Hand-over after my visit to the state police's procurement office.

They equip bomb squads and want 60 tracked robots with a manipulator arm a year. An operator drives the robot up to a suspect bag, looks at it, grips it and carries it away, so that nobody has to walk there.

**What it must do**
- Hold 5 kg at full reach on level ground, with the jaws at least 1 m ahead of the tracks. It must also work to either side without driving.
- Grip things up to 140 mm across. If power fails, neither arm nor bag may drop.
- Climb stairs of 35 degrees, pass doors 750 mm wide and drive at 0.8 m/s.
- Weigh 60 kg, so that two technicians can lift it into a van.
- Work in rain, spray and mud. It never wades.

**What it must fit**
- A 48 V supply, as the squads' chargers are 48 V, with a rated draw of 1,200 W. They want two hours' work per charge, and batteries changed in the field without tools.
- Their accessories, which clamp with M6 nuts in the 8 mm slots of 30 mm profile.
- Their control cases: 433 MHz for data, 1.2 GHz for video.
- An emergency stop to ISO 13850. Releasing the button must start nothing.

The squads' own mechanics do the repairs, with hand tools.

**Money and workshop**
Parts and labour should stay under 30,000 euros a robot. We are a machine shop with a sheet-metal corner. There is no money for moulds at this number, and our deburring barrel doesn't take large sheets, so every long edge on those is handled separately.

# The design

**What a stair and a 5 kg bag ask**

My parts list adds up to about 69 kg, not 60, so I size for 69 kg plus the bag. On a 35 degree stair the tracks pull 74 × 9.81 × sin 35° = 416 N, or 208 N each. At the drive wheel's pitch radius of 95.5 mm that is 20 N m. Each track gets 25 N m rated and 50 peak, at 560 deg/s, which gives 0.93 m/s.

At full reach the bag hangs 1.535 m from the shoulder: 5 × 9.81 × 1.535 = 75 N m. The arm itself adds about 73 N m (3.2 kg of elbow at 0.57 m, 4.2 kg of wrist and gripper at 1.18 m, and the tubes with their cuff). The shoulder therefore carries about 148 N m.

**One track round three wheels**

The axles stand 619 mm apart, barely two stair nosings. Separate flipper tracks outside the main ones would lengthen the base, but two more 66 mm belts on 586 mm make 718 mm before any gaps, too tight for a 750 mm door.

Instead, each track also runs round an idler on a swing arm, which can be laid forward or back. With an arm of fixed length, 455 mm, the track would fall 190 mm slack between upright and level. So the idler follows an ellipse with the axles as foci: its distances to both always add up to 1,101 mm, and the 58-pitch track keeps its length.

A fixed cam sets that path. A 19 mm roller runs on its edge, and two 16 mm rods slide 95 mm in the crank. The track's pull keeps the roller on the cam. The cam also pushes sideways, by about 1 kN on the worst roller under the springs' preload and 2 kN at peak pull (estimates), so solid stainless rollers on plain bushes take that thrust off the rods.

Two springs a side, 48 N/mm each and compressed 6.1 mm, press the idler out with 590 N. With the arms level it takes twice the track's pull: 416 N on the stair and 524 N at rated torque. Peak torque, 1,047 N, moves it by 4.8 of its 7.2 mm.

To lift the front with the weight over mid-hull, the idlers need 74 × 9.81 × 309/860 = 261 N at 0.551 m, or 144 N m. A 300:1 gearmotor and a 2:1 spur pair give 160. A slip clutch at 240 N m protects them. Should one crank take all of that, its key presses 16,000 N on 3 × 37 mm, or 144 MPa, so the crank is 7075.

**Drives across a 414 mm hull**

Two track motors face to face would need 2 × (210 + 53) = 526 mm. They lie at opposite corners instead, each on one axle, and a chain turns the other, so that both toothed wheels pull. A motor on every axle would add 5.2 kg; chains and sprockets weigh 1.8 kg. The chain wheel's carrier is eccentric by 2.5 mm and is turned from outside to take up wear. Four sprung road wheels, preloaded to 104 N each, support the track between the axles.

**Four arm joints from one layout**

A gearmotor like the swing drive's is 230 mm long and won't fit between shoulder cheeks 164 mm apart. A frameless motor with a flat strain wave reducer takes 120 mm and leaves a hollow middle for the leads. With 65% left after losses:

- Shoulder: 1.6 N m × 160 × 0.65 = 166 N m, rated 150, needs 148.
- Elbow: 0.75 × 160 × 0.65 = 78 N m, rated 75, needs about 75.
- Wrist pitch: 0.42 × 100 × 0.65 = 27 N m, needs about 24.

Turret and elbow are the same size, which saves a set of parts. The turret's reducer isn't asked to carry the arm's tilting moment; a 120 × 136 mm crossed roller bearing does. The arm tubes are 50 × 1.5 mm. Where their ends are turned to 49.5 mm, 148 N m gives 67 MPa.

**A grip that survives a power cut**

Each joint brake holds 1.3 N m at the motor, so 208 N m at shoulder and elbow. A one-start worm between two bronze sectors closes the gripper, and 26 N m over two 88 mm links gives about 150 N. The worm's lead angle is 4.8 degrees, so it locks only while friction stays above about 0.08. A spring-applied brake of 0.05 N m on the grip motor therefore holds the bag whatever the worm does: without any friction, 26 / 36 / 100 = 0.007 N m would come back to it.

The brake takes 16 mm more of spindle. The fore tube is as much shorter, as the elbow has no torque to spare: 2.9 kg sit 16 mm nearer to it, which saves about 0.46 N m, and some 80 g of brake and spindle at 0.59 m add as much.

**Sixty a year from plate, bar and sheet**

Moulds don't pay, so main wheels, idlers and skids are milled from HDPE plate, and housings are turned or milled from 6061. Cranks, rods, grip links and fingers are 7075. Pan, deck and hatch are laser-cut 5052. As they don't fit the barrel, the router breaks the edges of deck and hatch, and the pan's blank is brushed by hand. Only the box over the roll motor is printed, in PA12. Tracks, reducers, motors, bearings, slip rings and dampers are bought.

**Leads, packs and the stop**

The arm's leads pass a slip ring under the turret, then run from drive to drive through 8 mm cable tubes. Two loops stay outside, at the plinth and at the wrist camera, and could snag; they still need guards. Two 480 Wh packs lift out after five thumb screws. The stop button opens both the feed and the return of the relay coils. Two relays in series cut the supply of tracks and swing arms, and two that of the arm; a separate reset must follow.

**Building and mending it**

The pan is fitted out first. Both side plates, joined by the cross shaft, are lowered in, then come deck with turret, hatch and packs. Wheels, cranks and tracks go on outside, and the arm is built outward from the turret. To change a track, the mechanic backs off the spring nuts and takes the idler from its hub. Caps open onto the joint drives.

**Against the brief**

- 5 kg at full reach: not shown yet. At 148 of 150 N m and about 75 of 75, on estimated masses and losses, shoulder and elbow have almost no margin and need a heat test; if they fail it, they need larger motors and reducers. Tipping forward, about 14 kg m stands against about 18, a margin of 1.3. Swing arms laid forward raise that to about 2, where their slip clutch lets go. To the side it is about 1.4, and nothing widens the base. On slopes the controller shortens the reach. It also allows full reach ahead only with the swing arms forward. To the side, reckoning with 5 kg in the jaws, it stops the arm at 8 kg m about the wheels' outer edge, 0.27 m from the middle. Hull and running gear set 61 × 0.27 = 16 kg m against that, a margin of 2. A bag lifted off the ground 1.1 m from the turret, with the upper arm at 45 degrees, needs 5 × 0.83 + 4.2 × 0.57 + 3.2 × 0.13 + 0.2 for the tubes = 7.2 kg m. Both limits are to be tried with 5 kg.
- Jaws 1 m ahead: met, 1.10 m with the swing arms forward.
- Work to either side: met at the shorter reach, by an endless turret, with the swing arms laid aft, out of the arm's way.
- 140 mm objects: met, 155 mm.
- No drop without power: met, by a brake on every arm joint (208 N m against 148 at the shoulder) and one on the grip motor.
- 35 degree stairs: the pull is met before losses in track and chain, at 20 of 25 N m; these, grip and balance are to be tested.
- 750 mm doors: met, 664 mm over the shaft ends.
- 0.8 m/s: met, 0.93.
- 60 kg: missed, at an estimated 69. Two ramps, which aren't in the model yet, are to come with it, so that it drives into the van; only a dead one is lifted, by three people. Would the squads accept 69 kg then?
- Rain, spray and mud: seals, gaskets and vent filters are there; to be tested.
- 48 V: met. 1,200 W rated: missed by 26 W if all runs at once, as tracks (14 A), swing arms (5 A) and arm (6 A) leave nothing for the 12 V and 5 V supplies. The computer must then hold back the swing arms; peaks are higher.
- Two hours: 960 Wh allows 480 W on average; to be tested.
- Battery change without tools: met.
- Accessories: met, two slotted rails on the hatch.
- Radio links: an antenna for each band; range to be tested.
- ISO 13850: releasing the button starts nothing until the reset is pressed; the stop circuit's performance level is to be worked out, and the whole to be tested.
- Repairs with hand tools: met for tracks, drives and caps; pressed bearings need a press, so carriers, hubs, cam blocks, the swing case with its gear and pinion, and joints come as spares with bearings and axles ready pressed in. The cross shaft runs through both sides, out of a press's reach, so the cam blocks' bearings slide on it by hand.
- 30,000 euros: not costed; bought parts and our hours must be added up before release. The shared joint size, the chains and the plate-milled wheels serve it.

One weakness remains in the running gear. The idler stands 51 mm off its rods and leans by an estimated 3.3 degrees at peak pull. Chamfers of 2 mm on its rim lead the track's horns in, but 94 × sin 3.3° = 5.4 mm at the rim exceeds their 2 mm of play a side, so they rub. The rods must be stiffer: steel ones would bend about a third as much, at some 1.5 kg more.

The model that follows has nothing yet that saves the 9 kg, so the squads' answer holds up its release.

design.py (build123d, millimetres) builds the pieces and their assembly, and ends with product, the parts list, where each made piece names the folder of its shop programs. Its other words: bodies: what moves as one, the first standing still; joins: how the copies of a body hold; joints: a tree, each at 0 in the pose drawn; stops: copies that meet at the end of a range; loops: pins that close a linkage; couples: gears, screws, belts and cables; followers: pushed along until they touch; springs: their two ends; cables: drawn only; order: each copy with the way it comes from, and how far; show: about six seconds of the product at work; yearly: how many are made in a year; spec: the ratings, loads, sizes and flows of such a product; drives: what moves each axis; tools: tool points with their payload; tolerances: datums, sizes and fits that matter, by piece. Part 1 of 6:

FILE: design.py
"""Tracked police robot: two swing-arm tracks, a five-axis arm and a parallel gripper."""

import math
from collections import defaultdict, namedtuple
from functools import cache

from build123d import *


# ---- Screws and fits
PITCH = {3: 0.5, 4: 0.7, 5: 0.8, 6: 1, 8: 1.25, 10: 1.5, 12: 1.75}
CLEAR = {3: 3.4, 4: 4.5, 5: 5.5, 6: 6.6, 8: 9}
HEAD = {3: 5.5, 4: 7, 5: 8.5, 6: 10}  # ISO 4762
BUTTON = {3: 5.7, 4: 7.6, 5: 9.5, 6: 10.5}  # ISO 7380
SINK = 2.24  # ISO 10642 head, in screw diameters
SLIP = 0.04  # play of a pilot or a running fit, taken off the shaft
EASY = 0.1  # the same on spigots that are milled, or over 60 across
TIGHT = 0.01  # interference of a bearing's seat, k5 or N7
FLOAT = 0.01  # play in the seat of a shaft's second bearing, H7: its outer ring slides in by hand
FIRM = 0.03  # interference of a hub that nothing else holds
PIN_M6, PIN_SEAT = 6 + TIGHT / 2, 6 - 2 * TIGHT  # a hardened pin 6 m6, and its seat, reamed P7
DIAMOND_LAND = 0.3  # a diamond pin's lands, in diameters; its head is SLIP under size, and takes up 0.06 between two pairs of holes
# Diamond pins as (shank, head, length): the step keeps each from walking out through the open one of its two holes
CASE_DIAMOND, CHEEK_DIAMOND, CAM_DIAMOND, SHOULDER_DIAMOND, CUFF_DIAMOND, FLANGE_DIAMOND = (5, 6, 16), (8, 6, 16), (4, 5, 12), (6, 5, 12), (4, 3, 8), (3, 4, 8)
LEAD = 0.5  # lead-in chamfer
CABLE_HOLE, BUSH_L = 10, {10: 5, 14: 8.5}  # holes that a cable could chafe in take a nylon bush
UP, DOWN, EAST, WEST, NORTH, SOUTH = (0, 0, 1), (0, 0, -1), (1, 0, 0), (-1, 0, 0), (0, 1, 0), (0, -1, 0)
RISING, HANGING = (Align.CENTER, Align.CENTER, Align.MIN), (Align.CENTER, Align.CENTER, Align.MAX)


def polar(radius, angle):
    return radius * math.cos(math.radians(angle)), radius * math.sin(math.radians(angle))


def ring(pcd, count, start=0):
    return [polar(pcd / 2, start + k * 360 / count) for k in range(count)]


def both(*points):
    """The points and their mirror images across x = 0."""
    return [(side * x, y) for x, y in points for side in (1, -1)]


def corners(x, y):
    return both((x, y), (x, -y))


def on(points, z, shift=(0, 0)):
    return [(x + shift[0], y + shift[1], z) for x, y in points]


# ---- Hull. The gripper end (-x) is the front.
HULL_X, HULL_Y, FLOOR_Z, DECK_Z = 378, 215, 59, 262
NOSE = 36  # bevel under each end
PAN_T, PAN_BEND, DECK_T, DECK_LIP = 2, 4, 3, 2
HATCH_X, HATCH_GAP = -95, 0.5  # aft of here the deck lifts off, for fuses, drives and chains
GASKET_T, GASKET_GAP, GASKET_W, PAN_FLANGE = 1.5, 1, (14, 12, 18), 22  # the hatch's foam frame, free and squeezed; its front, sides and rear
HATCH_Z, HATCH_NUTS = DECK_Z + GASKET_GAP, ((-88, 364), (-170, -55, 55, 170))
SIDE_T, SIDE_POCKET = 8, 6.4
INNER_Y, FLOOR_TOP, DECK_LOW = HULL_Y - SIDE_T, FLOOR_Z + PAN_T, DECK_Z - DECK_T
SEAM_Y = HULL_Y - SIDE_T / 2
FLOOR_SCREWS, END_SCREWS, DECK_SCREWS = (-265, -150, 0, 150, 265), (125, 240), (-356, -232, -108, 0, 108, 232, 356)
BEAM, BEAM_T, BEAM_SCREW, SEALANT = (40, 25), 3, (12.5, 195), 0.2  # angles under the plinth; the aft one bears the hatch too
SIDE_POCKETS = [(-62, 62, 88, 133), (70, 154, -20, 133), (182, 264, -38, 133), (118, 264, -38, 30),  # x from, to, height over the axles from, to
                (70, 162, 62, 133), (174, 264, 62, 133), (274, 363, 54, 133)]
FAN_AT, FAN_HOLES, VENT, VENT_PITCH, VENT_ROWS = (-145, 188), 50, (42, 3), 6, 9
FAN_W, FILTER_T, DRAINS, DRAIN_D = 60, 6, both((300, 0)), 6  # a filter behind each vent, and a one-way valve at each end of the floor
EYE_Z, EYE_D, EYE_SCREWS = 205, 22, 18  # driving camera
CHARGE_Z, PANEL_HOLE = 205, 19.2  # charging socket in the rear wall

# ---- Running gear. In a side's frame x runs along the hull, y up from the axles and z outward.
AXLE_Z, HALF_BASE, TRACK_Z = 112, 309.4, 260  # the axles lie 0.3 closer than the chain's 65 pitches
TRACK_PITCH, TRACK_LINKS, TRACK_W, BAND_W, BAND_T, CLEAT_H, HORN_H = 40, 58, 66, 62, 8, 10, 20
WHEEL_R, WHEEL_T, WHEEL_TEETH, TOOTH_R, TOOTH_T = 94, 20, 15, 101, 10
WHEEL_IN, WHEEL_OUT = TRACK_Z - WHEEL_T / 2, TRACK_Z + WHEEL_T / 2
WINDOW_R, WINDOW_W, WINDOW_ARC = 70, 21, 36
WHEEL_RECESS = (168, 102, 8)  # on the side toward the hull
LOBE_D, LOBE_T, NOTCH_D, NOTCH_AT, HUB_SCREWS = 108, 6, 38, 53, ring(84, 4, 45)
BOSS_D, BOSS_END, HUB_FLANGE, HUB_FLANGE_T, CROSS_BOLT_Z, CROSS_BOLT_ANGLE = 36, 290, 98, 9, 283, 225
IDLER_WINDOWS, IDLER_WINDOW_D, IDLER_BARREL = ring(132, 5, 27), 34, 42
IDLER_LEAD = 2  # chamfers on its rim lead the horns in when the idler leans under the track's pull
AXLE_D, AXLE_BORE, COLLAR_D, COLLAR_Z, AXLE_END, DRIVE_AXLE_END = 20, (8, 90), 25, (239, 248), 172, 123
CARRIER_L, CARRIER_PILOT, CARRIER_FLANGE_T, CARRIER_SCREWS = 40, 52, 6, ring(63, 4, 45)
# The chain wheel's carrier is eccentric: half a turn, made from outside in steps of one hole, takes up 10 of chain, after which an offset link comes out
ECCENTRIC, ECCENTRIC_PILOT, ECCENTRIC_FLANGE, ECCENTRIC_PCD, ECCENTRIC_HOLES = 2.5, 54, 84, 68, 20
ECCENTRIC_AT, ECCENTRIC_SCREWS = (-HALF_BASE - ECCENTRIC, 0), ring(ECCENTRIC_PCD, 4, 45)
CHAIN_Z, CHAIN_PITCH, SPROCKET_TEETH, CHAIN_RUN = 197, 9.525, 16, 65  # ISO 606 06B-1
SPROCKET_R = CHAIN_PITCH / 2 / math.sin(math.pi / SPROCKET_TEETH)
# A shoe round the cross shaft stands between each chain's runs; however slack, they ride on its rib with their rollers, 5 clear of the shaft
CHAIN_ROLLER, SHOE, SHOE_RIB, SHOE_SCREWS = 6.35, (84, 38, 12), 4.5, both((32, 0))
SPROCKET_KEY, HUB_KEY, MOTOR_KEY = (20, 189), (28, 264), (28, 139)  # length and middle
KEYS = {6: (6, 3.5, 2.8), 8: (7, 4, 3.3)}  # DIN 6885, by width: height, depth in the shaft, depth in the hub
BRACKET, BRACKET_H, BRACKET_T, BRACKET_GAP, BRACKET_LEG = (98, 64), 53, 8, 70, 38
BRACKET_SCREWS, GEARHEAD_SCREWS, GEARHEAD_PILOT = corners(42, 12), ring(54, 4, 45), 40
MOTOR_Z = INNER_Y - BRACKET_H
ROAD_AT, ROAD_D, ROAD_T, ARM_PIVOT, DAMPER_L, DAMPER_Z, DAMPER_STROKE = (168, -54), 80, 19, (100, -34), 100, 234.7, 14
ROAD_IN, ROAD_OUT = TRACK_Z - ROAD_T / 2, TRACK_Z + ROAD_T / 2
ARM_Z, ARM_T, ARM_W, ARM_RELIEF, ROAD_HUB_Z, ROAD_DISH = 216.8, 13, 20, 3.4, 239.5, (2, 6)
WASHER_D, WASHER_T = 20, 5  # steel seats for the shoulder screws
ARM_L = math.dist(ROAD_AT, ARM_PIVOT)
DAMPER_TOP, COIL_SEATS = (ROAD_AT[0], ROAD_AT[1] + DAMPER_L), (20, 70)

# ---- Swing arms. The idler runs on an ellipse whose foci are the axles, so the track keeps its length.
SWING = 11.3  # aft of upright
ELLIPSE_A = ((TRACK_LINKS - WHEEL_TEETH) * TRACK_PITCH - 2 * HALF_BASE) / 2
ELLIPSE_B = math.sqrt(ELLIPSE_A**2 - HALF_BASE**2)
CAM_LONG, CAM_Z, CAM_T, ROLLER_D = 128, 276, 12, 19
FOLLOWER_L = ELLIPSE_A - CAM_LONG - ROLLER_D / 2
CAM_SCREWS, CAM_DOWELS, CAM_RIM, CAM_MIDDLE, CRANK_BOSS = corners(42, 18), both((42, 0)), 6, 98, 44
BLOCK_W, BLOCK_Y, BLOCK_WALL, BLOCK_FRONT, BLOCK_SCREWS = 120, (-50, 68), 3, 6, both((51, -41), (51, 42))  # a level track's horns pass 6 over it
BLOCK_PAD, BLOCK_BOSS, BLOCK_RELIEF = (104, 52), 62, 2.5  # the cam stands on a pad, so the roller's stud passes well over the block
# Between the horns, a skid carries the track over a kerb or a stair's nosing
SKID, SKID_HOLES, SKID_SEAT = [(60, BLOCK_Y[0]), (118, -62), (118, -68), (88, -84)], [(x, -67) for x in (-78, -28, 0, 28, 78)], 10
SKID_SCREWS = [(x, BLOCK_Y[0], TRACK_Z) for x, _ in BLOCK_SCREWS[:2]]
SHAFT_D, SHAFT_BORE, SHAFT_END = 30, 18, 332
MODULE, GEAR_TEETH, PINION_TEETH, GEAR_Z, GEAR_W, GEAR_HUB, BACKLASH = 2, 42, 21, 164, 24, (45, 27), 0.12
GEAR_RECESS, GEAR_SCREW_Z, GEAR_KEY, CRANK_KEY, PINION_KEY = (68, 45, 18), 144, (50, 163), (45, 302), (50, 120)
PINION_Y = MODULE * (GEAR_TEETH + PINION_TEETH) / 2
# The swing case holds a bearing beside the gear and one beside the pinion, whose other bearing sits in the side plate, and so their centres
CASE_Z, CASE_WEB_Z, CASE_X, CASE_LEGS, CASE_BOSSES = (147, 162), 154, (47, 61), ((-14, 14), (55, 70)), (80, 76)
CASE_SCREWS, CASE_DOWELS, SWING_SCREWS, SWING_PILOT = both((54, -6), (54, PINION_Y)), both((54, 7)), ring(63, 4, 45), 47
PINION_ENDS, PINION_SEAT = (93, 213), 6
CRANK_W, CRANK_Y, CRANK_Z, COVER_T = 60, (-28, 278), (297, 328), 2
CHANNEL_W, CHANNEL_Y, CHANNEL_TOP = 50, (27, 254), 324
COVER_SCREWS = both((22, -20)) + [(0, 266)]
GUIDE_Y, GUIDE_SCREWS, CARRIAGE_W, CARRIAGE_Y, CARRIAGE_Z = (181, 213), [(0, 187), (0, 207)], 44, (-10, 34), (298, 323)
SIDE_ROLLERS, SIDE_ROLLER_ROOM = both((15.4, 9.5)), (19.6, 6.4)  # solid rollers on wrapped bushes run on the channel's walls and take the cam's side thrust off the rods
SIDE_ROLLER, ROLLER_BUSH, ROLLER_RECESS, ROLLER_PLAY = (19, 6), (6, 5), 12.5, 0.1  # the recess takes the circlip
ROLLER_GROOVE = (5.7, 0.7, 1.5)  # DIN 471: its diameter, and its flanks from the pin's end
ROLLER_JOURNAL = ROLLER_GROOVE[2] + ROLLER_BUSH[1] + ROLLER_PLAY
ROLLER_PIN_PROUD = ROLLER_JOURNAL - SIDE_ROLLER_ROOM[1]
STUD_SHANK, ROD_SPIGOT, ROD_FLATS = 10, 14, (9, 3)  # a cross pin in its spigot and flats at its tip keep each rod from turning
FLAT_RELIEF = 0.3  # the flats run so far past the stop's lugs, so that it seats on the rods' ends alone
ROD_D, ROD_X, ROD_Z, ROD_THREAD, ROD_END, ROD_TIP = 16, 14, 311, (368, 430), 506, 12
ROD_PITCH, ROD_RELIEF, NUT_Y, NUT_H, LOCK_NUT_H = 1.5, 11.7, 378, 12.8, 7  # M14 x 1.5: the nuts' bore, 12.38 at least, passes the tip
RODS = both((ROD_X, 0))
IDLER_BLOCK, STOP_T = (50, 42, 28), 4
# A pair of springs presses with 590 N, more than twice the track's rated pull of 262 N; at the peak pull the idler gives 5 of its 7 of travel
TENSION_D, TENSION_WIRE, TENSION_COILS, TENSION_FREE = 22, 3.5, 5, 45.5  # to change a track, back the nuts off and take the idler from its hub


def idler_radius(angle):
    """From the pivot to the idler, at an angle from the wheelbase."""
    return ELLIPSE_A * ELLIPSE_B / math.hypot(polar(ELLIPSE_B, angle)[0], polar(ELLIPSE_A, angle)[1])


IDLER_Y = idler_radius(90 - SWING)
ROLLER_Y = IDLER_Y - FOLLOWER_L
ROD_FOOT = ROLLER_Y + CARRIAGE_Y[1]
TENSION_FOOT = NUT_Y + NUT_H + LOCK_NUT_H
TENSION_L = IDLER_Y - IDLER_BLOCK[1] / 2 - TENSION_FOOT

# ---- Deck fittings and electrics
RAIL, RAIL_Y, RAIL_FRONT, RAIL_LOW, RAIL_LIP = 30, 95, -50, 115, 2.2  # 30 x 30 profile with 8 mm slots
RAIL_SCREWS, POST_SCREWS, HANDLE_Z, HANDLE = (0, 330), (140, 235), 140, (28, 220, 20)
MAST_BLOCK, MAST_Y, MAST_TOP, MAST_CABLE, MAST_SCREWS = (32, 34, 42), 190, 264, 28, both((11, -34))
BUTTONS, STOP_AT, PLUG_AT = [(3, -160), (62, -160), (121, -160)], (221, -160), (-28, 0)
# The packs stand in the tray's window and lift out by their handles, through a lid between the rails
TRAY, TRAY_X, TRAY_POSTS, POST_H = (208, 364), 168, corners(92, 174), 90
PACK, PACK_GAP, PACK_PORTS, PACK_OPENING = (90, 110, 165), 8, [(-30, 35), (-30, -35)], (196, 120, 8)
PACK_WINDOW, PACKS = (2 * PACK[0] + PACK_GAP + 1, PACK[1] + 1), [(TRAY_X + side * (PACK[0] + PACK_GAP) / 2, 0) for side in (-1, 1)]
PACK_POST, PACK_CLAMP, THUMB_L = 160, (40, 40, 3), 20  # a thumb screw in a post between the packs draws a plate down on both
# The lid's skirt hangs over a coaming. It lands on four bosses, which set the squeeze of its foam
COAMING, COAMING_BOSS, PACK_LID_SCREWS = (3, 10), 10, corners(109, 42)  # wall and height
PACK_LID, PACK_LID_T, PACK_LID_BEND, PACK_FOAM = (241, 139, 14), 1.5, 2, (5, 3.3)  # the foam, free and squeezed
TRAY_TOP = FLOOR_TOP + POST_H + PAN_T
BOARD, BOARD_AT, BOARD_POSTS, BOARD_LIFT, BOARD_T = (200, 104), (0, 112), corners(95, 47) + [(0, -47), (0, 47)], 15, 1.6
TERMINALS = {"pack 1": (-80, -36), "pack 2": (-80, -14), "charge": (-84, 6), "drive 1": (86, -36), "drive 2": (86, -24), "drive 3": (86, -12), "arm": (86, 6),
             "hatch": (-70, 46), "signals": (-32.75, 46), "computer": (20, 46), "radio": (55, 46), "fan": (80, 46)}
FUSES_AT = [(-56, -36), (-56, -14)]  # the holders' pegs
SERVO, SERVOS, SERVO_SCREWS = (66, 100, 28), [(-68, -112), (0, -112), (68, -112)], [(0, -40), (0, 40)]
MODULE_BOX, MODULES, MODULE_SCREWS = (90, 140, 40), [(-110, -95), (-110, 95)], [(0, -55), (0, 55)]
PORT, SERVO_PORTS, MODULE_PORTS = (9, 14, 8), corners(27.5, 20), corners(25, 45) + both((25, 0)) + [(0, 45), (0, -45)]  # keyed plugs
# The swing encoder lies by the far side plate, whose cam block holds the shaft's bearing; its reader hangs from that plate
ENCODER_Z, ENCODER_D, ENCODER_W, READER, READER_GAP, READER_SCREWS = 175, 51, 10, (32, 14, 25), 0.5, both((10, 0))
READER_FOOT = ENCODER_D / 2 + READER_GAP + READER[2]

# ---- Arm
TURRET_X, SHOULDER_Z, UPPER_L, FORE_L = -232, 452, 570, 544
UPPER_ANGLE, FORE_ANGLE, GRIP_ANGLE, ROLL_ANGLE = 12.8, 17.4, 15.5, 30
PLINTH, PLINTH_WALL, PLINTH_SCREWS, PLINTH_CABLE = (270, 260, 35), 3, corners(124, 119), (95, 18)
TURRET_FLANGE, TURRET_FLANGE_T, TURRET_SCREWS = 120, 8, ring(107, 6)
# A crossed roller bearing between plinth and turntable takes the arm's tilting moment
SLEW, SLEW_Z, SLEW_RING, SLEW_SCREWS, CLAMP_RING, CLAMP_SCREWS = (120, 136), (24.5, 32.5), (104, 126, 3), ring(112, 8, 22.5), (130, 156, 4), ring(146, 12)
# Each ring stands SLEW_NIP proud of its seat, so that the screws clamp it. A shim, picked in steps of 0.02 to the gap as measured,
# lies between turntable and reducer, and the turntable's thin web gives way to what error is left
SLEW_NIP, TURRET_SHIM = 0.2, 0.5
PLINTH_LAND, PLINTH_STEPS = (17, 20.5), [(118, 17), (140, 21), (162, 32)]  # where it grips the reducer; its pockets' heights, each outside a diameter
TABLE, CHEEK_T, CHEEK_R, CHEEK_KNEE, CHEEK_SCREWS, APRON_SCREWS = (160, 164, 14), 10, 55, 68, (-50, 0, 50), (22, 56)
CHEEK_DOWELS, CHEEK_SUNK, CHEEK_RECESS, TABLE_POCKET, APRON_DRAIN = (-70, 70), 5, 2, 12, (20, 3)
SERVICE_CAP, SERVICE_BORE, SERVICE_SCREWS = (80, 2.5), 64, ring(72, 3, 30)  # for the shoulder's drive and brake
TUBE_D, TUBE_WALL, SOCKET_D, SOCKET_L, SOCKET_FLOOR, SOCKET_Z = 50, 1.5, 60, 48, 4, 32
TUBE_SEAT, TUBE_PIN, TUBE_PIN_D = 49.5, 22.5, 4  # a tube's ends are turned true, and a pin so far from each clocks it
NECK_W, EAR_W, EAR_TOP, SLIT, EAR_SCREWS, EAR_SCREW_Y = 65, 22, 41, 5, (26, 41), 35
CUFF_D, CUFF_L, CUFF_SEAT, CUFF_FLOOR, CUFF_SCREWS, CUFF_CABLE, WRIST_PAD = 56, 105, 60, 8, corners(15.5, 9), 14, 40
CUFF_BAND, CUFF_DOWELS = (62, 11), both((19, 0))
FORE_COLLAR_AT, FORE_COLLAR_W = 262, 20


# The four arm joints share one layout, with the reducer's seat at z = 0 and the motor below it
class Joint(namedtuple("Joint", "size drum reducer length pcd screw grip flange flange_pcd flange_screw flange_count stator stack winding gap rotor room tail ratio inlet")):
    stack_top = property(lambda j: -8 - j.winding)
    stack_end = property(lambda j: j.stack_top - j.stack)
    plate_z = property(lambda j: j.stack_end - j.winding - 4)
    brake_z = property(lambda j: j.plate_z - PLATE_T)
    end = property(lambda j: j.brake_z - j.tail)
    cable_z = property(lambda j: j.brake_z - 6)
    screws = property(lambda j: ring(j.pcd, 12, 15))
    flange_screws = property(lambda j: ring(j.flange_pcd, j.flange_count, 180 / j.flange_count))
    flange_dowel = property(lambda j: (j.flange_pcd / 2, 0))
    plate_screws = property(lambda j: ring((j.stator + j.room) / 2, 3, 60 + j.inlet))


SMALL = Joint(17, 72, 62, 26.5, 55, 3, 14.5, 44, 34, 4, 6, 50, 14, 4, 35, 26, 64, 28, 100, 0)
MEDIUM = Joint(25, 94, 85, 37, 76, 4, 23, 60, 42, 6, 8, 70, 10, 5, 51, 40, 84, 28, 160, 0)
LARGE = Joint(32, 122, 112, 43, 100, 5, 27, 80, 57, 6, 12, 70, 26, 5, 51, 40, 84, 22, 160, 90)
PLATE_T, PLATE_BOSS, WAVE_H, BRAKE_D, BRAKE_L, BRAKE_SCREWS, DRIVE_TOP = 7, 1.5, 1.4, 52, 12, ring(45, 3, 60), 17.6
DRIVE_IN, DRIVE_OUT, DRIVE_MOTOR, DRIVE_SOCKET = 0, 120, 240, ((13, 21), 10, 8.5)  # the drive's sockets: their angles from the inlet, radii, width and height
ENCODER_SEAT, LINER_TAIL, SLIM_PLUG = 14, 20.5, (6, 4, 5)  # every plug in the arm is this slim, and passes its liners and bushes
ROTOR_END, ROTOR_FLAT, ROTOR_BORE, LINER_D, OUTPUT_PILOT, OUTPUT_BORE, OUTPUT_WALL = 16, 7, 11, 10, 22, 14, 6
# The front bearing takes the wave generator's thrust both ways: its outer ring lies between a shoulder and a snap ring, its inner between a shoulder and a spacer
FRONT_BEARING, FRONT_GROOVE, GENERATOR_Z = (-4, 1), (26.8, 1.3), (4, 12)
LINER_COLLAR, LINER_BUSH, LINER_BUSH_SEAT, ROTOR_TAIL = (11, 1), (12, 6), 9, 15  # the liner stands on its collar, and its tail runs in a bush in the rotor shaft
CAP_T, CAP_SPIGOT, CAP_SCREW_AT, CAP_SCREWS, CAP_GROOVE, CAP_RING_AT = 3, 10, 3.4, (60, 180, 300), 0.5, 7.4
SHOULDER_BODY, SHOULDER_WAIST, SHOULDER_SCREWS, SHOULDER_ROOM, SHOULDER_SOCKET_Z, TRUNNION_SCREWS = 102, 90, ring(93, 6), 104, 39, ring(113, 4, 45)
SHOULDER_Y, SHOULDER_DOWELS = SOCKET_Z - SHOULDER_SOCKET_Z, ring(93, 2, 90)
SLIP_RING_SCREWS, TURRET_CAP_T, TURRET_LEAD, COUPLING = ring(35, 3), 5, polar(30, DRIVE_OUT), (13, 4, 11)  # a rubber sleeve: its size, grip on the liner and length
TABLE_Z = DECK_Z + MEDIUM.length
CHEEK_H = SHOULDER_Z - TABLE_Z

# ---- Wrist and gripper. x runs along the gripper; the pitch axis lies ROLL_LIFT under it.
ROLL_LIFT, ROLL_X, ROLL_Y, ROLL_HALF, ROLL_POCKET = 16, (-30, 62), (-42, 34), 28, (-22.5, 52, -38.5, 27)
LID_T, LID_SCREWS = 2, [(x, y) for x in (-27, 57) for y in (-37, 28)]
# Roll lid, camera lid and motor box land on a rim, with a foam gasket in a rebate inside it
ROLL_CORNER, ROLL_REBATE, CAMERA_REBATE, BOX_REBATE, BOX_GASKET = 6.5, 2.2, 2, 3.2, (3, 2)  # the box's gasket, free and squeezed
# The grip motor is fed through a slip ring on the spindle, so no lead bends as the wrist rolls
SPINDLE_D, ROLL_RING_D, ROLL_RING_X, ROLL_RING_L, ROLL_TRACKS, WRIST_LEADS = 33, 40, 39, 20, (-6, -2, 2, 6), (3, 2)  # the leads' diameter, and their place beside the axis
BRUSH, BRUSH_AT, BRUSH_SCREWS = (24, 9, 19), (ROLL_RING_X, -26.5, -18), both((8, 0))
ROLL_MOTOR_SCREWS, ROLL_CABLE, RETAINER_SCREWS = ring(35, 4, 45), (-19, 19), ring(60, 4, 45)
BOX_W, BOX_L, BOX_WALL, BOX_FLANGE, BOX_SCREWS = 51, 96, 2.5, 6, [(30, -15), (30, 15), (-31, -15), (-31, 15)]
SPINDLE_END, SPINDLE_SCREW_X, SPINDLE_CABLE_X, PALM_X, PALM_T, PALM_W, PALM_GAP, PALM_PLATE_T = -26.5, -14, 5, 87, 12, 68, 27, 4
GRIP_SEAL = (30.4, 81, 83.1)  # groove for an O-ring round the grip motor
PALM_SCREWS, GRIP_MOTOR_SCREWS, PLATE_SCREW_Y = corners(19, 8), both((11, 0)), 29
BRIDGE_X, BRIDGE_W, BRIDGE_CORNER, BRIDGE_SCREWS = (152, 169), 28, 2.2, [(164, -7), (164, 7)]
WORM_MODULE, WORM_D, WORM_LEAD, WORM_X, WORM_SCREW_X, SECTOR_TEETH, SECTOR_PINS = 1.5, 18, 4.73, (118, 148), 104, 36, (-7, 7)
SECTOR_T, THROAT_DEPTH, SECTOR_ARC, SECTOR_HUB, SECTOR_DISC, WORM_JOURNAL, THRUST_T = 10, 0.8, (186, 310), 22, 26, 8 + TIGHT / 2, 5
# Two like halves close round worm and sectors and are filled with grease; the sectors' hubs come out through O-rings
GEAR_CASE, GEAR_CASE_WALL, GEAR_ROOM, GEAR_CASE_SCREWS, HUB_SEAL = (166, 92), 2.5, 0.5, [(106, 41.5), (161, 18.5)], (24.4, 2.3)
SEAL_LEAD = (0.9, 20)  # length and angle of the cone that leads each O-ring into its seat, ISO 3601-2
STOP_PIN, STOP_SLOT = (17, 280), 6.4  # radius and angle from the inner pivot; a slot in each sector meets it at full opening
HELIX = math.degrees(math.atan(WORM_LEAD / math.pi / WORM_D))
INNER_PIVOT, OUTER_PIVOT, LINK_L, LINK_W, LINK_T, FINGER_T, PIN_D = (133, 36.2), (119, 56), 88, 14, 26.4, 18, 6
SECTOR_PIN_ZONE = 0.015  # the position tolerance of the sector pins' holes
LINK_TAIL = 12  # behind its pivot, for the sector's second pin
FORK_WEB, FINGER_KNEE, FINGER_TIP, TIP_T, PAD, GRIP_SWING = (54, 62), 338, 481, 10, (120, 2), 62
PAD_GAP, TIP_SCREW = 18, (436, 5.3)  # a pipe beds in the gap between a finger's two pads, and can't swing
PAD_L = (PAD[0] - PAD_GAP) / 2
CAMERA, CAMERA_AT, CAMERA_TILT, CAMERA_SCREWS, CAMERA_LID_SCREWS = (60, 50, 50), (25, 72, -27), -20, both((14, 0)), corners(20.5, 20.5)
FOOT_T, FOOT_SCREWS = 3, [(10, 14), (36, 14)]


# ---- Features that many pieces share; each works on the part being built
def facing(point, way):
    return Location(Plane(origin=point, z_dir=way))


def drill(points, way, d, depth):
    """Holes that start at the points, on a face that looks along way."""
    with Locations(*[facing(p, way) for p in points]):
        Cylinder(d / 2, depth, align=HANGING, mode=Mode.SUBTRACT)


def bevel(points, way, d, size):
    with Locations(*[facing(p, way) for p in points]):
        Cone(d / 2, d / 2 + size, size, align=HANGING, mode=Mode.SUBTRACT)


def seat(points, way, d, depth):
    """Bores with a lead-in."""
    drill(points, way, d, depth)
    bevel(points, way, d, LEAD)


def tap(points, way, m, depth):
    """Blind threads, drilled two pitches deeper."""
    drill(points, way, m, depth)
    drill(points, way, round(m - PITCH[m] + 0.01, 1), depth + 2 * PITCH[m])


def countersink(points, way, m, depth):
    drill(points, way, CLEAR[m], depth)
    bevel(points, way, CLEAR[m], (SINK * m - CLEAR[m]) / 2)


def counterbore(points, way, m, sunk, depth):
    drill(points, way, CLEAR[m], depth)
    drill(points, way, HEAD[m] + 1, sunk)


def block(x, y, z, mode=Mode.ADD):
    """A box between the limits on each axis."""
    with Locations((sum(x) / 2, sum(y) / 2, sum(z) / 2)):
        Box(abs(x[1] - x[0]), abs(y[1] - y[0]), abs(z[1] - z[0]), mode=mode)


def slab(x, y, z, radius, mode=Mode.ADD):
    """The same with round upright corners."""
    with BuildSketch(Plane.XY.offset(z[0])) as outline:
        with Locations((sum(x) / 2, sum(y) / 2)):
            RectangleRounded(abs(x[1] - x[0]), abs(y[1] - y[0]), radius)
    extrude(outline.sketch, z[1] - z[0], mode=mode)


def span(width):
    return -width / 2, width / 2


def turned(*profile, mode=Mode.ADD):
    """Revolves a closed profile of (diameter, z) about z; a third number chamfers that corner."""
    spots, points = [Vector(p[0] / 2, p[1]) for p in profile], []
    for k, (spot, given) in enumerate(zip(spots, profile)):
        beside = spots[k - 1], spots[(k + 1) % len(spots)]
        points += [spot + (other - spot).normalized() * given[2] for other in beside] if len(given) > 2 else [spot]
    with BuildSketch(Plane.XZ) as section:
        Polygon(*[(p.X, p.Y) for p in points], align=None)
    revolve(section.sketch.faces(), Axis.Z, mode=mode)


def locator_holes(points, way, pin, depth):
    """The seats of a dowel and of a diamond pin's shank."""
    drill(points[:1], way, pin[1], depth)
    drill(points[1:], way, pin[0], depth)


def sleeve(outside, bore, z0, z1, mode=Mode.ADD):
    turned((bore, z0), (outside, z0), (outside, z1), (bore, z1), mode=mode)


def hexagon(flats, z0, z1, mode=Mode.ADD):
    with BuildSketch(Plane.XY.offset(z0)) as outline:
        RegularPolygon(flats / 2, 6, major_radius=False)
    extrude(outline.sketch, z1 - z0, mode=mode)


def keyseat(shaft, width, length, z):
    """A seat for a DIN 6885 A key, on the +x side of a shaft along z."""
    depth = KEYS[width][1]
    with BuildSketch(Plane.YZ.offset(shaft / 2 - depth)) as slot:
        with Locations((0, z)):
            SlotOverall(length, width, rotation=90)
    extrude(slot.sketch, depth, mode=Mode.SUBTRACT)


def keyway(bore, width, z):
    """The same in a hub."""
    block((0, bore / 2 + KEYS[width][2]), span(width), z, Mode.SUBTRACT)


def flatted_bore(d, flat, z0, z1):
    with BuildSketch(Plane.XY.offset(z0)) as hole:
        Circle(d / 2)
        with Locations((flat + d / 2, 0)):
            Rectangle(d, d, mode=Mode.SUBTRACT)
    extrude(hole.sketch, z1 - z0, mode=Mode.SUBTRACT)


def tooth_flank(module, teeth, backlash, helix=0, shift=0, over=0, blend=0.25):
    """Of a 20 degree tooth: three points of its flank and one on the root, each (radius, angle from the tooth's middle).
    The cutter stands shift further out; the flank runs on so far over the tip, and blends into the root over so many modules."""
    pitch = module * teeth / 2 / math.cos(math.radians(helix))
    pressure = math.atan(math.tan(math.radians(20)) / math.cos(math.radians(helix)))
    base, tip, root = pitch * math.cos(pressure), pitch + module + over, pitch + shift - 1.25 * module

    def half(radius):
        angle = math.acos(min(1, base / radius))
        return math.degrees(math.pi / 2 / teeth + (shift * math.tan(pressure) - backlash / 2) / pitch + math.tan(pressure) - pressure - math.tan(angle) + angle)

    foot = max(base, pitch + shift - module)
    return [(r, half(r)) for r in (foot, (foot + tip) / 2, tip)], (root, min(half(foot) + math.degrees(blend * module / root), 170 / teeth))


def involute(module, teeth, backlash):
    """The outline of a spur gear with a tooth on +x."""
    flank, (root, heel) = tooth_flank(module, teeth, backlash)
    (foot, toe), _, (tip, _) = flank
    with BuildSketch() as outline:
        with BuildLine():
            for at in (k * 360 / teeth for k in range(teeth)):
                up, down = [polar(r, at - a) for r, a in flank], [polar(r, at + a) for r, a in flank]
                ThreePointArc(*up)
                ThreePointArc(up[2], polar(tip, at), down[2])
                ThreePointArc(*down)
                Polyline(down[0], polar(root, at + heel), polar(root, at + 360 / teeth - heel), polar(foot, at + 360 / teeth - toe))
        make_face()
    return outline.sketch


# ---- Hull
def hull_outline(inset, top):
    """The hull's side view, inset from its skin."""
    x, low, slant = HULL_X - inset, FLOOR_Z + inset, NOSE - inset * (2 - math.sqrt(2))
    return [(-x, top), (-x, low + slant), (slant - x, low), (x - slant, low), (x, low + slant), (x, top)]


@cache
def make_side_plate():
    low, top, end = FLOOR_TOP - AXLE_Z, DECK_LOW - AXLE_Z, HULL_X - PAN_T
    with BuildPart() as plate:
        with BuildSketch(Plane.XY.offset(INNER_Y)) as outline:
            Polygon(*[(x, z - AXLE_Z) for x, z in hull_outline(PAN_T, DECK_LOW)], align=None)
            fillet([v for v in outline.vertices() if v.Y < 0], 2 * PAN_BEND)
        extrude(amount=SIDE_T)
        for x0, x1, y0, y1 in SIDE_POCKETS:
            for side in (1, -1)[:1 + (x0 > 0)]:
                slab((side * x0, side * x1), (y0, y1), (INNER_Y, INNER_Y + SIDE_POCKET), 10, Mode.SUBTRACT)
        for at, pilot, screws in (((HALF_BASE, 0), CARRIER_PILOT, CARRIER_SCREWS), (ECCENTRIC_AT, ECCENTRIC_PILOT, ECCENTRIC_SCREWS)):
            seat([(*at, INNER_Y)], DOWN, pilot, SIDE_T)
            drill(on(screws, INNER_Y, at), DOWN, 5, SIDE_T)
        seat([(0, 0, INNER_Y)], DOWN, 47, SIDE_T)  # shaft seal 30 x 47
        seat([(0, PINION_Y, INNER_Y)], DOWN, 35 + FLOAT, PINION_SEAT)  # bearing 6003
        drill([(0, PINION_Y, INNER_Y)], DOWN, 29, PINION_SEAT + 0.5)
        locator_holes(on(CASE_DOWELS, INNER_Y), DOWN, CASE_DIAMOND, SIDE_T)
        drill(on([(y, x) for x, y in BRACKET_SCREWS], INNER_Y, (HALF_BASE, 0)) + on(CASE_SCREWS, INNER_Y), DOWN, 6, SIDE_T)
        drill(on(both(ARM_PIVOT, DAMPER_TOP), INNER_Y), DOWN, 8, SIDE_T)
        drill(on(SHOE_SCREWS, INNER_Y), DOWN, 5, SIDE_T)
        countersink(on(BLOCK_SCREWS, INNER_Y), DOWN, 5, SIDE_T)
        tap([(x, low, SEAM_Y) for x in FLOOR_SCREWS], SOUTH, 4, 9.5)
        tap([(x, top, SEAM_Y) for x in DECK_SCREWS], NORTH, 4, 10.5)
        for side in (1, -1):
            tap([(side * end, z - AXLE_Z, SEAM_Y) for z in END_SCREWS], (side, 0, 0), 4, 9.5)
    return plate.part


PAN_SEAMS = [(x, side * SEAM_Y) for x in FLOOR_SCREWS for side in (1, -1)]
END_SEAMS = both(*[(SEAM_Y, z) for z in END_SCREWS])
TRAY_HOLES = [p[:2] for p in on(TRAY_POSTS, 0, (TRAY_X, 0))]
MODULE_HOLES = [p[:2] for at in MODULES for p in on(MODULE_SCREWS, 0, at)]
PACK_POST_HOLES = [(TRAY_X, 0)]
POST_HOLES = both(*[(RAIL_Y, z) for z in POST_SCREWS])
MAST_HOLES = both(*[(MAST_Y + y, MAST_TOP + z) for y, z in MAST_SCREWS])
FILTER_SCREWS = corners(FAN_HOLES / 2, FAN_HOLES / 2)
INLET_AT = (-FAN_AT[0], FAN_AT[1])
FAN_SCREWS, INLET_SCREWS = ([p[:2] for p in on(FILTER_SCREWS, 0, at)] for at in (FAN_AT, INLET_AT))
BEAM_NUTS, FLANGE_NUTS = ([(x, y) for y in HATCH_NUTS[1]] for x in HATCH_NUTS[0])
CLINCH_HOLE, FLANGE_Y = 5.4, INNER_Y - SEALANT  # M4 clinch nuts
EYE_HOLES = both((EYE_SCREWS, EYE_Z))
VENTS = both(*[(FAN_AT[0], FAN_AT[1] + (k - (VENT_ROWS - 1) / 2) * VENT_PITCH) for k in range(VENT_ROWS)])
# Holes of the pan by diameter: (x, y) in the floor, (y, z) in the end walls
FLOOR_DRILLS = {CLEAR[4]: PAN_SEAMS + MODULE_HOLES + PACK_POST_HOLES, CLEAR[5]: TRAY_HOLES, DRAIN_D: DRAINS}
REAR_DRILLS = {CLEAR[4]: END_SEAMS + FAN_SCREWS + INLET_SCREWS, CLEAR[5]: MAST_HOLES, CLEAR[6]: POST_HOLES, CABLE_HOLE: both((MAST_Y, MAST_TOP - MAST_CABLE)), PANEL_HOLE: [(0, CHARGE_Z)]}
FRONT_DRILLS = {CLEAR[4]: END_SEAMS + EYE_HOLES, EYE_D + 0.5: [(0, EYE_Z)]}


def across(x, points):
    return [(x, y, z) for y, z in points]


@cache
def make_belly_pan():
    with BuildPart() as pan:
        with BuildSketch(Plane.XZ):
            for inset, top, mode in ((0, DECK_LOW, Mode.ADD), (PAN_T, DECK_Z, Mode.SUBTRACT)):
                with BuildSketch(mode=mode) as skin:
                    Polygon(*hull_outline(inset, top), align=None)
                    fillet([v for v in skin.vertices() if v.Y < AXLE_Z], PAN_BEND + PAN_T - inset)
        extrude(amount=HULL_Y, both=True)
        bend = (HULL_X - PAN_T - PAN_BEND, DECK_LOW - PAN_T - PAN_BEND)
        block((bend[0], HULL_X), span(2 * HULL_Y), (bend[1], DECK_LOW), Mode.SUBTRACT)
        with BuildSketch(Plane.XZ):  # the rear wall folds in under the hatch
            with Locations(bend):
                Circle(PAN_BEND + PAN_T)
                Circle(PAN_BEND, mode=Mode.SUBTRACT)
                Rectangle(PAN_FLANGE, PAN_FLANGE, align=(Align.MIN, Align.MIN), mode=Mode.INTERSECT)
        extrude(amount=FLANGE_Y, both=True)
        block((HULL_X - PAN_FLANGE, bend[0]), span(2 * FLANGE_Y), (DECK_LOW - PAN_T, DECK_LOW))
        drill(on(FLANGE_NUTS, DECK_LOW), UP, CLINCH_HOLE, PAN_T)
        for d, points in FLOOR_DRILLS.items():
            drill(on(points, FLOOR_Z), DOWN, d, PAN_T)
        for side, drills in ((1, REAR_DRILLS), (-1, FRONT_DRILLS)):
            for d, points in drills.items():
                drill(across(side * HULL_X, points), (side, 0, 0), d, PAN_T)
        with BuildSketch(Plane.YZ.offset(HULL_X)):
            with Locations(*VENTS):
                SlotOverall(*VENT)
        extrude(amount=-PAN_T, mode=Mode.SUBTRACT)
    return pan.part


DECK_SEAMS, HATCH_SEAMS = ([(x, side * SEAM_Y) for x in DECK_SCREWS if (x > HATCH_X) == aft for side in (1, -1)] for aft in (False, True))
BEAM_HOLES = [(TURRET_X + x, y) for x, y in corners(PLINTH_SCREWS[0][0], BEAM_SCREW[1])]
RAIL_HOLES = [(x, side * RAIL_Y) for x in RAIL_SCREWS for side in (1, -1)]


@cache
def make_deck():
    with BuildPart() as deck:
        slab((-HULL_X, HATCH_X - HATCH_GAP), span(2 * (HULL_Y + DECK_LIP)), (DECK_LOW, DECK_Z), 2)
        countersink(on(DECK_SEAMS + BEAM_HOLES, DECK_Z), UP, 4, DECK_T)
        drill([(TURRET_X, 0, DECK_Z)], UP, TURRET_FLANGE + 2, DECK_T)
        drill(on(PLINTH_SCREWS, DECK_Z, (TURRET_X, 0)), UP, CLEAR[6], DECK_T)
        drill([(TURRET_X + PLINTH_CABLE[0], 0, DECK_Z)], UP, 30, DECK_T)
    return deck.part


HATCH_HOLES = HATCH_SEAMS + BEAM_NUTS + FLANGE_NUTS
LID_NUTS = [p[:2] for p in on(PACK_LID_SCREWS, 0, (TRAY_X, 0))]


@cache
def make_hatch():
    z = (HATCH_Z - DECK_T, HATCH_Z)
    with BuildPart() as hatch:
        slab((HATCH_X, HULL_X), span(2 * (HULL_Y + DECK_LIP)), z, 2)
        slab([TRAY_X + x for x in span(PACK_OPENING[0])], span(PACK_OPENING[1]), z, PACK_OPENING[2], Mode.SUBTRACT)
        countersink(on(HATCH_HOLES, HATCH_Z), UP, 4, DECK_T)
        drill(on(LID_NUTS, HATCH_Z), UP, CLINCH_HOLE, DECK_T)
        drill(on(RAIL_HOLES, HATCH_Z), UP, CLEAR[6], DECK_T)
        drill(on(BUTTONS + [PLUG_AT], HATCH_Z), UP, PANEL_HOLE, DECK_T)  # 19 mm panel fittings
        drill(on([STOP_AT], HATCH_Z), UP, 22.3, DECK_T)  # IEC 60947-5-1 panel hole
    return hatch.part


@cache
def make_hatch_gasket():
    (front, sides, rear), z, end = GASKET_W, (DECK_LOW, DECK_LOW + GASKET_T), HULL_X - PAN_BEND
    with BuildPart() as gasket:
        slab((HATCH_X, end), span(2 * HULL_Y), z, 1)
        slab((HATCH_X + front, end - rear), span(2 * (HULL_Y - sides)), z, 5, Mode.SUBTRACT)
        drill(on(HATCH_HOLES, z[1]), UP, CLEAR[4], GASKET_T)
    return gasket.part


def pack_opening(margin):
    """The hatch's opening, so much wider all round."""
    long, wide, corner = PACK_OPENING
    with BuildSketch() as outline:
        RectangleRounded(long + 2 * margin, wide + 2 * margin, corner + margin)
    return outline.sketch


@cache
def make_coaming():
    wall, high = COAMING
    end = PACK_OPENING[0] / 2 + wall
    with BuildPart() as coaming:
        with BuildSketch() as outline:
            add(pack_opening(wall))
            for x, y in PACK_LID_SCREWS[::2]:
                with Locations((0, y)):
                    SlotCenterToCenter(2 * x, COAMING_BOSS)
            fillet([v for v in outline.vertices() if abs(abs(v.X) - end) < 0.01 and abs(v.Y) < PACK_OPENING[1] / 2 - PACK_OPENING[2] - 1], 4.2)
            add(pack_opening(0), mode=Mode.SUBTRACT)
        extrude(amount=high)
        with Locations(*PACK_LID_SCREWS):
            Cylinder(COAMING_BOSS / 2, high + PACK_FOAM[1], align=RISING)
        drill(on(PACK_LID_SCREWS, 0), DOWN, CLEAR[4], high + PACK_FOAM[1])
    return coaming.part


PACK_LID_SKIRTS = [side - 2 * (PACK_LID_BEND + PACK_LID_T + 0.5) for side in PACK_LID[:2]]  # their lengths; the corners are notched for the bends


@cache
def make_battery_lid():
    with BuildPart() as lid:  # four folded skirts stiffen it and shed the rain
        for plane, wide, long in zip((Plane.XZ, Plane.YZ), PACK_LID, reversed(PACK_LID_SKIRTS)):
            with BuildSketch(plane):
                for inset, mode in ((0, Mode.ADD), (PACK_LID_T, Mode.SUBTRACT)):
                    with BuildSketch(mode=mode) as skin:
                        with Locations((0, PACK_LID_T - inset)):
                            Rectangle(wide - 2 * inset, PACK_LID[2] - inset, align=(Align.CENTER, Align.MAX))
                        fillet(skin.vertices().group_by(Axis.Y)[-1], PACK_LID_BEND + PACK_LID_T - inset)
            extrude(amount=long / 2, both=True)
        drill(on(PACK_LID_SCREWS, 0), DOWN, CLEAR[4], PACK_LID_T)
    return lid.part


@cache
def make_lid_foam():
    with BuildPart() as foam:
        extrude(pack_opening(COAMING[0] + 2), PACK_FOAM[0])
        extrude(pack_opening(-2), PACK_FOAM[0], mode=Mode.SUBTRACT)
    return foam.part


@cache
def make_pack_clamp():
    long, wide, thick = PACK_CLAMP
    with BuildPart() as plate:
        slab(span(long), span(wide), (0, thick), 8)
        drill([(0, 0, 0)], DOWN, CLEAR[4], thick)
    return plate.part


@cache
def make_deck_beam():
    with BuildPart() as beam:
        block((0, BEAM[0]), span(2 * FLANGE_Y), (0, BEAM[1]))
        block((BEAM_T, BEAM[0]), span(2 * INNER_Y), (BEAM_T, BEAM[1]), Mode.SUBTRACT)
        for y, m in ((PLINTH_SCREWS[0][1], 6), (BEAM_SCREW[1], 4)):
            drill([(BEAM_SCREW[0], side * y, 0) for side in (1, -1)], DOWN, CLEAR[m], BEAM_T)
        drill(on(BEAM_NUTS, 0, (BEAM_SCREW[0] - BEAM_HOLES[0][0], 0)), DOWN, CLINCH_HOLE, BEAM_T)
    return beam.part


def rail_section():
    face, lip = RAIL / 2, RAIL / 2 - RAIL_LIP
    with BuildSketch() as section:
        RectangleRounded(RAIL, RAIL, 2)
        Circle(2.5, mode=Mode.SUBTRACT)
        with GridLocations(23, 23, 2, 2):
            Rectangle(4, 4, mode=Mode.SUBTRACT)
        with PolarLocations(0, 4):
            half = [(face + 1, 4.1), (lip, 4.1), (lip, 8.2), (9.5, 8.2), (5.6, 4.3)]
            Polygon(*half, *[(x, -y) for x, y in reversed(half)], align=None, mode=Mode.SUBTRACT)
    return section.sketch


@cache
def make_deck_rail():
    with BuildPart() as rail:
        extrude(rail_section(), HULL_X - RAIL_FRONT)
        drill([(0, 0, 0)], DOWN, 6, 16)
    return rail.part


@cache
def make_rear_rail():
    with BuildPart() as rail:
        extrude(rail_section(), HATCH_Z - RAIL_LOW)
    return rail.part


@cache
def make_rail_corner():
    with BuildPart() as corner:
        with BuildSketch(Plane.XY.offset(-RAIL / 2)) as outline:
            Rectangle(RAIL, RAIL)
            fillet(outline.vertices().sort_by(Axis((0, 0, 0), (1, 1, 0)))[-1], RAIL * 0.6)
        extrude(amount=RAIL)
        counterbore([(RAIL / 2, 0, 0)], EAST, 6, RAIL - 6, RAIL)
        for side in (1, -1):
            drill([(0, 0, side * RAIL / 2)], (0, 0, side), 20, 1.5)
        drill([(0, 0, RAIL / 2)], UP, 6, RAIL)
    return corner.part

@cache
def make_handle():
    deep, long, high = HANDLE
    with BuildPart() as handle:
        with BuildSketch(Plane.XY.offset(-high / 2)) as outline:
            Rectangle(deep, long, align=(Align.MIN, Align.CENTER))
            fillet(outline.vertices().group_by(Axis.X)[-1], 6)
            RectangleRounded(deep + 6, long - 2 * RAIL, 7, mode=Mode.SUBTRACT)
        extrude(amount=high)
        counterbore([(deep, side * RAIL_Y, 0) for side in (1, -1)], EAST, 6, deep - 8, deep)
    return handle.part


@cache
def make_antenna_block():
    deep, wide, high = MAST_BLOCK
    with BuildPart() as mount:
        slab((0, deep), span(wide), (-high, 0), 3)
        drill([(deep / 2, 0, 0)], UP, 12, 16)
        drill([(deep / 2, 0, 0)], UP, 10.3, MAST_CABLE + 5)
        drill([(0, 0, -MAST_CABLE)], WEST, 9, deep / 2)
        tap(across(0, MAST_SCREWS), WEST, 5, 11.5)
    return mount.part


@cache
def make_tray():
    with BuildPart() as tray:
        slab(span(TRAY[0]), span(TRAY[1]), (-PAN_T, 0), 8)
        slab(span(PACK_WINDOW[0]), span(PACK_WINDOW[1]), (-PAN_T, 0), 5, Mode.SUBTRACT)
        for x in both((47, 0)):  # for air to the board's underside
            slab([x[0] + edge for edge in span(76)], [BOARD_AT[1] + edge for edge in span(80)], (-PAN_T, 0), 8, Mode.SUBTRACT)
        for x, y in SERVOS:  # and to the drives'
            slab([x + edge for edge in span(48)], [y + edge for edge in span(62)], (-PAN_T, 0), 8, Mode.SUBTRACT)
        drill(on(TRAY_POSTS, 0), UP, CLEAR[5], PAN_T)
        drill(on(BOARD_POSTS, 0, BOARD_AT), UP, CLEAR[3], PAN_T)
        drill([p for at in SERVOS for p in on(SERVO_SCREWS, 0, at)], UP, CLEAR[4], PAN_T)
    return tray.part


@cache
def make_power_board():
    with BuildPart() as board:
        block(span(BOARD[0]), span(BOARD[1]), (0, BOARD_T))
        drill(on(BOARD_POSTS, BOARD_T), UP, 3.2, BOARD_T)
        drill(on(FUSES_AT, BOARD_T), UP, 2.4, BOARD_T)
    return board.part


# ---- Track drives and wheels
def carrier_bores():
    """For two bearings 6004 and a seal 25 x 42."""
    drill([(0, 0, 0)], DOWN, 37, CARRIER_L)
    seat([(0, 0, 0)], DOWN, 42 - TIGHT, 12)
    seat([(0, 0, CARRIER_L)], UP, 42 - TIGHT, 20)


@cache
def make_bearing_carrier():
    pilot, face = CARRIER_PILOT - SLIP, SIDE_T + CARRIER_FLANGE_T
    with BuildPart() as carrier:
        turned((0, 0), (pilot, 0, LEAD), (pilot, SIDE_T), (76, SIDE_T, LEAD), (76, face, LEAD), (50, face), (50, CARRIER_L, LEAD), (0, CARRIER_L))
        carrier_bores()
        drill(on(CARRIER_SCREWS, face), UP, CLEAR[5], CARRIER_FLANGE_T)
    return carrier.part


@cache
def make_chain_carrier():
    face = SIDE_T + CARRIER_FLANGE_T
    with BuildPart() as carrier:
        with Locations((-ECCENTRIC, 0)):
            pilot = Cylinder((ECCENTRIC_PILOT - EASY) / 2, SIDE_T, align=RISING)
        chamfer(pilot.edges().sort_by(Axis.Z)[0], LEAD)
        with Locations((-ECCENTRIC, 0, SIDE_T)):
            Cylinder(ECCENTRIC_FLANGE / 2, CARRIER_FLANGE_T, align=RISING)
        turned((0, face), (50, face), (50, CARRIER_L), (0, CARRIER_L))
        carrier_bores()
        drill(on(ring(ECCENTRIC_PCD, ECCENTRIC_HOLES, 45), face, (-ECCENTRIC, 0)), UP, CLEAR[5], CARRIER_FLANGE_T)
    return carrier.part


def axle(end, keys):
    wheel, tail, journal = AXLE_D - SLIP, AXLE_D - SLIP / 2, AXLE_D + TIGHT
    with BuildPart() as shaft:
        turned((0, end), (tail, end, 1), (tail, INNER_Y - 1.3), (19, INNER_Y - 1.3), (19, INNER_Y), (tail, INNER_Y), (journal, INNER_Y + 1), (journal, COLLAR_Z[0]),  # DIN 471 groove
               (COLLAR_D, COLLAR_Z[0], LEAD), (COLLAR_D, COLLAR_Z[1], LEAD), (wheel, COLLAR_Z[1]), (wheel, BOSS_END, 1), (0, BOSS_END))
        drill([(0, 0, end)], DOWN, *AXLE_BORE)
        for key in keys:
            keyseat(AXLE_D, 6, *key)
        drill([(AXLE_D / 2, 0, CROSS_BOLT_Z)], EAST, 6.1, AXLE_D)
    return shaft.part


@cache
def make_axle():
    return axle(AXLE_END, [SPROCKET_KEY, HUB_KEY])


@cache
def make_drive_axle():
    return axle(DRIVE_AXLE_END, [SPROCKET_KEY, HUB_KEY, MOTOR_KEY])


@cache
def make_motor_bracket():
    with BuildPart() as bracket:
        with BuildSketch() as outline:
            Circle(BRACKET[1] / 2 + 2)
            Rectangle(BRACKET[0], BRACKET_LEG)
            fillet([v for v in outline.vertices() if abs(v.Y) > 1], 8.5)
        extrude(amount=BRACKET_H)
        block(span(BRACKET_GAP), span(BRACKET[0]), (BRACKET_T, BRACKET_H), Mode.SUBTRACT)
        seat([(0, 0, BRACKET_T)], UP, GEARHEAD_PILOT, BRACKET_T)
        countersink(on(GEARHEAD_SCREWS, BRACKET_T), UP, 5, BRACKET_T)
        drill(on(BRACKET_SCREWS, BRACKET_H), UP, CLEAR[6], BRACKET_H)
    return bracket.part


@cache
def make_chain_shoe():
    (long, high, thick), rib = SHOE, 2 * (SPROCKET_R - EASY) - CHAIN_ROLLER
    with BuildPart() as shoe:
        with BuildSketch():
            SlotCenterToCenter(long - high, high)
        extrude(amount=thick)
        with BuildSketch():
            SlotCenterToCenter(long - high, rib)
        extrude(amount=SHOE_RIB)
        drill([(0, 0, 0)], DOWN, SHAFT_D + 2, thick)
        drill(on(SHOE_SCREWS, 0), DOWN, CLEAR[5], thick)
    return shoe.part


@cache
def make_wheel():
    with BuildPart() as wheel:
        Cylinder(WHEEL_R, WHEEL_T)
        with BuildSketch() as teeth:
            Circle(WHEEL_R)
            with PolarLocations(0, WHEEL_TEETH, -90):
                Polygon((WHEEL_R - 2, -9), (TOOTH_R, -4.5), (TOOTH_R, 4.5), (WHEEL_R - 2, 9), align=None)
            fillet([v for v in teeth.vertices() if math.hypot(v.X, v.Y) < WHEEL_R + 1 and len(teeth.edges()) and abs(v.Y) + abs(v.X - WHEEL_R) > 0.01], 3.5)
        extrude(amount=TOOTH_T / 2, both=True)
        with BuildSketch():
            for angle in (45, 135, 225, 315):
                SlotArc(Edge.make_circle(WINDOW_R, start_angle=angle - WINDOW_ARC / 2, end_angle=angle + WINDOW_ARC / 2), WINDOW_W)
        extrude(amount=WHEEL_T, both=True, mode=Mode.SUBTRACT)
        sleeve(*WHEEL_RECESS[:2], -WHEEL_T / 2, WHEEL_RECESS[2] - WHEEL_T / 2, Mode.SUBTRACT)
        seat([(0, 0, WHEEL_T / 2)], UP, BOSS_D, WHEEL_T)
        drill(on(HUB_SCREWS, WHEEL_T / 2), UP, CLEAR[5], WHEEL_T)
    return wheel.part


@cache
def make_wheel_hub():
    back, boss = WHEEL_IN - HUB_FLANGE_T, BOSS_D - 0.2
    with BuildPart() as hub:
        turned((AXLE_D, COLLAR_Z[1], LEAD), (54, COLLAR_Z[1]), (54, back), (HUB_FLANGE, back, LEAD), (HUB_FLANGE, WHEEL_IN, LEAD), (boss, WHEEL_IN),
               (boss, BOSS_END, 1), (AXLE_D, BOSS_END, LEAD))
        drill(on(ring(2 * NOTCH_AT, 4, 45), WHEEL_IN), UP, NOTCH_D, HUB_FLANGE_T)
        drill(on([polar(math.hypot(*HUB_SCREWS[0]), a) for a in (0, 90, 180, 270)], WHEEL_IN), UP, 5, HUB_FLANGE_T)
        keyway(AXLE_D, 6, (COLLAR_Z[1], BOSS_END))  # the key drives the wheel; the cross bolt keeps it on
        counterbore([(BOSS_D / 2, 0, CROSS_BOLT_Z)], EAST, 6, 2, BOSS_D / 2)
        drill([(0, 0, CROSS_BOLT_Z)], EAST, 6, BOSS_D / 2)
    return hub.part


def four_lobes():
    with BuildSketch() as lobes:
        Circle(LOBE_D / 2)
        with PolarLocations(NOTCH_AT, 4):
            Circle(NOTCH_D / 2, mode=Mode.SUBTRACT)
        fillet(lobes.vertices(), 6)
    return lobes.sketch


@cache
def make_hub_plate():
    with BuildPart() as plate:
        extrude(four_lobes(), LOBE_T)
        drill([(0, 0, LOBE_T)], UP, BOSS_D + 0.2, LOBE_T)
        countersink(on(HUB_SCREWS, LOBE_T), UP, 5, LOBE_T)
    return plate.part


def track_path():
    """The wheels' centres in the track's order, from the rear one, and the direction in which the track leaves each."""
    centres = [Vector(HALF_BASE, 0), Vector(*polar(IDLER_Y, 90 - SWING)), Vector(-HALF_BASE, 0)]
    return [(a, b, math.degrees(math.atan2((b - a).Y, (b - a).X)) % 360) for a, b in zip(centres, centres[1:] + centres[:1])]


def along_track(s):
    """The place on the track's inner face s from the foot of the rear wheel; its x points outward."""
    radius, heading = WHEEL_TEETH * TRACK_PITCH / 2 / math.pi, 0
    for here, there, leaving in track_path():
        wrap, run = math.radians((leaving - heading) % 360) * radius, (there - here).length
        if s <= wrap + run:
            outward = heading + math.degrees(min(s, wrap) / radius) - 90
            return Location(here + (there - here).normalized() * max(s - wrap, 0), outward) * Pos(WHEEL_R, 0)
        s, heading = s - wrap - run, leaving


@cache
def make_track():
    slots, bars = ([along_track((k + shift) * TRACK_PITCH) for k in range(TRACK_LINKS)] for shift in (0, 0.5))
    with BuildPart() as lug:  # a cleat outside and two guide horns inside
        with BuildSketch():
            Polygon((1, -6), (BAND_T, -6), (BAND_T + CLEAT_H, -3), (BAND_T + CLEAT_H, 3), (BAND_T, 6), (1, 6), align=None)
        extrude(amount=TRACK_W / 2, both=True)
        for side in (1, -1):
            for x, wide, inner, outer in ((1, 11, 12, 30), (-HORN_H, 4, 14, 22)):
                with BuildSketch(Plane.YZ.offset(x)):
                    with Locations((0, side * (inner + outer) / 2)):
                        Rectangle(wide, outer - inner)
            loft()
    with BuildPart() as track:
        with BuildSketch():
            for radius, mode in ((WHEEL_R + BAND_T, Mode.ADD), (WHEEL_R, Mode.SUBTRACT)):
                with BuildSketch(mode=mode):
                    Polygon(*[(a.X, a.Y) for a, _, _ in track_path()], align=None)
                    offset(amount=radius)
        extrude(amount=BAND_W / 2, both=True)
        with Locations(*bars):
            add(lug.part)
        with Locations(*slots):
            Box(3 * BAND_T, 23, TOOTH_T + 1.5, mode=Mode.SUBTRACT)
    return track.part


# ---- Suspension
@cache
def make_road_arm():
    with BuildPart() as arm:
        with BuildSketch():
            SlotCenterPoint((ARM_L / 2, 0), (0, 0), ARM_W)
        extrude(amount=ARM_T)
        drill([(0, 0, 0)], DOWN, WASHER_D + 4, ARM_RELIEF)
        seat([(0, 0, ARM_T)], UP, 12, ARM_T)
        drill([(ARM_L, 0, ARM_T)], UP, 8, ARM_T)
    return arm.part


@cache
def make_road_wheel():
    with BuildPart() as wheel:
        turned((10.2, ROAD_HUB_Z), (18, ROAD_HUB_Z), (18, ROAD_IN), (ROAD_D, ROAD_IN, 1), (ROAD_D, ROAD_OUT, 1), (10.2, ROAD_OUT))
        for z in ((ROAD_OUT - ROAD_DISH[0], ROAD_OUT), (ROAD_IN, ROAD_IN + ROAD_DISH[1])):
            sleeve(ROAD_D - 10, 20, *z, Mode.SUBTRACT)
        drill(on(ring(46, 4), ROAD_OUT), UP, 14, ROAD_T)
    return wheel.part


@cache
def make_damper_post():
    with BuildPart() as post:
        turned((10.2, 0), (WASHER_D, 0, LEAD), (WASHER_D, 10, 2), (10.2, 10))
    return post.part


@cache
def make_pivot_washer():
    with BuildPart() as washer:
        turned((8.1, 0), (WASHER_D, 0, LEAD), (WASHER_D, WASHER_T, LEAD), (8.1, WASHER_T))
    return washer.part


# ---- Swing arms
SHAFT_SHOULDERS = (GEAR_Z - GEAR_HUB[1], ENCODER_Z - ENCODER_W / 2)  # for the gear on the near side, and the encoder ring on the far
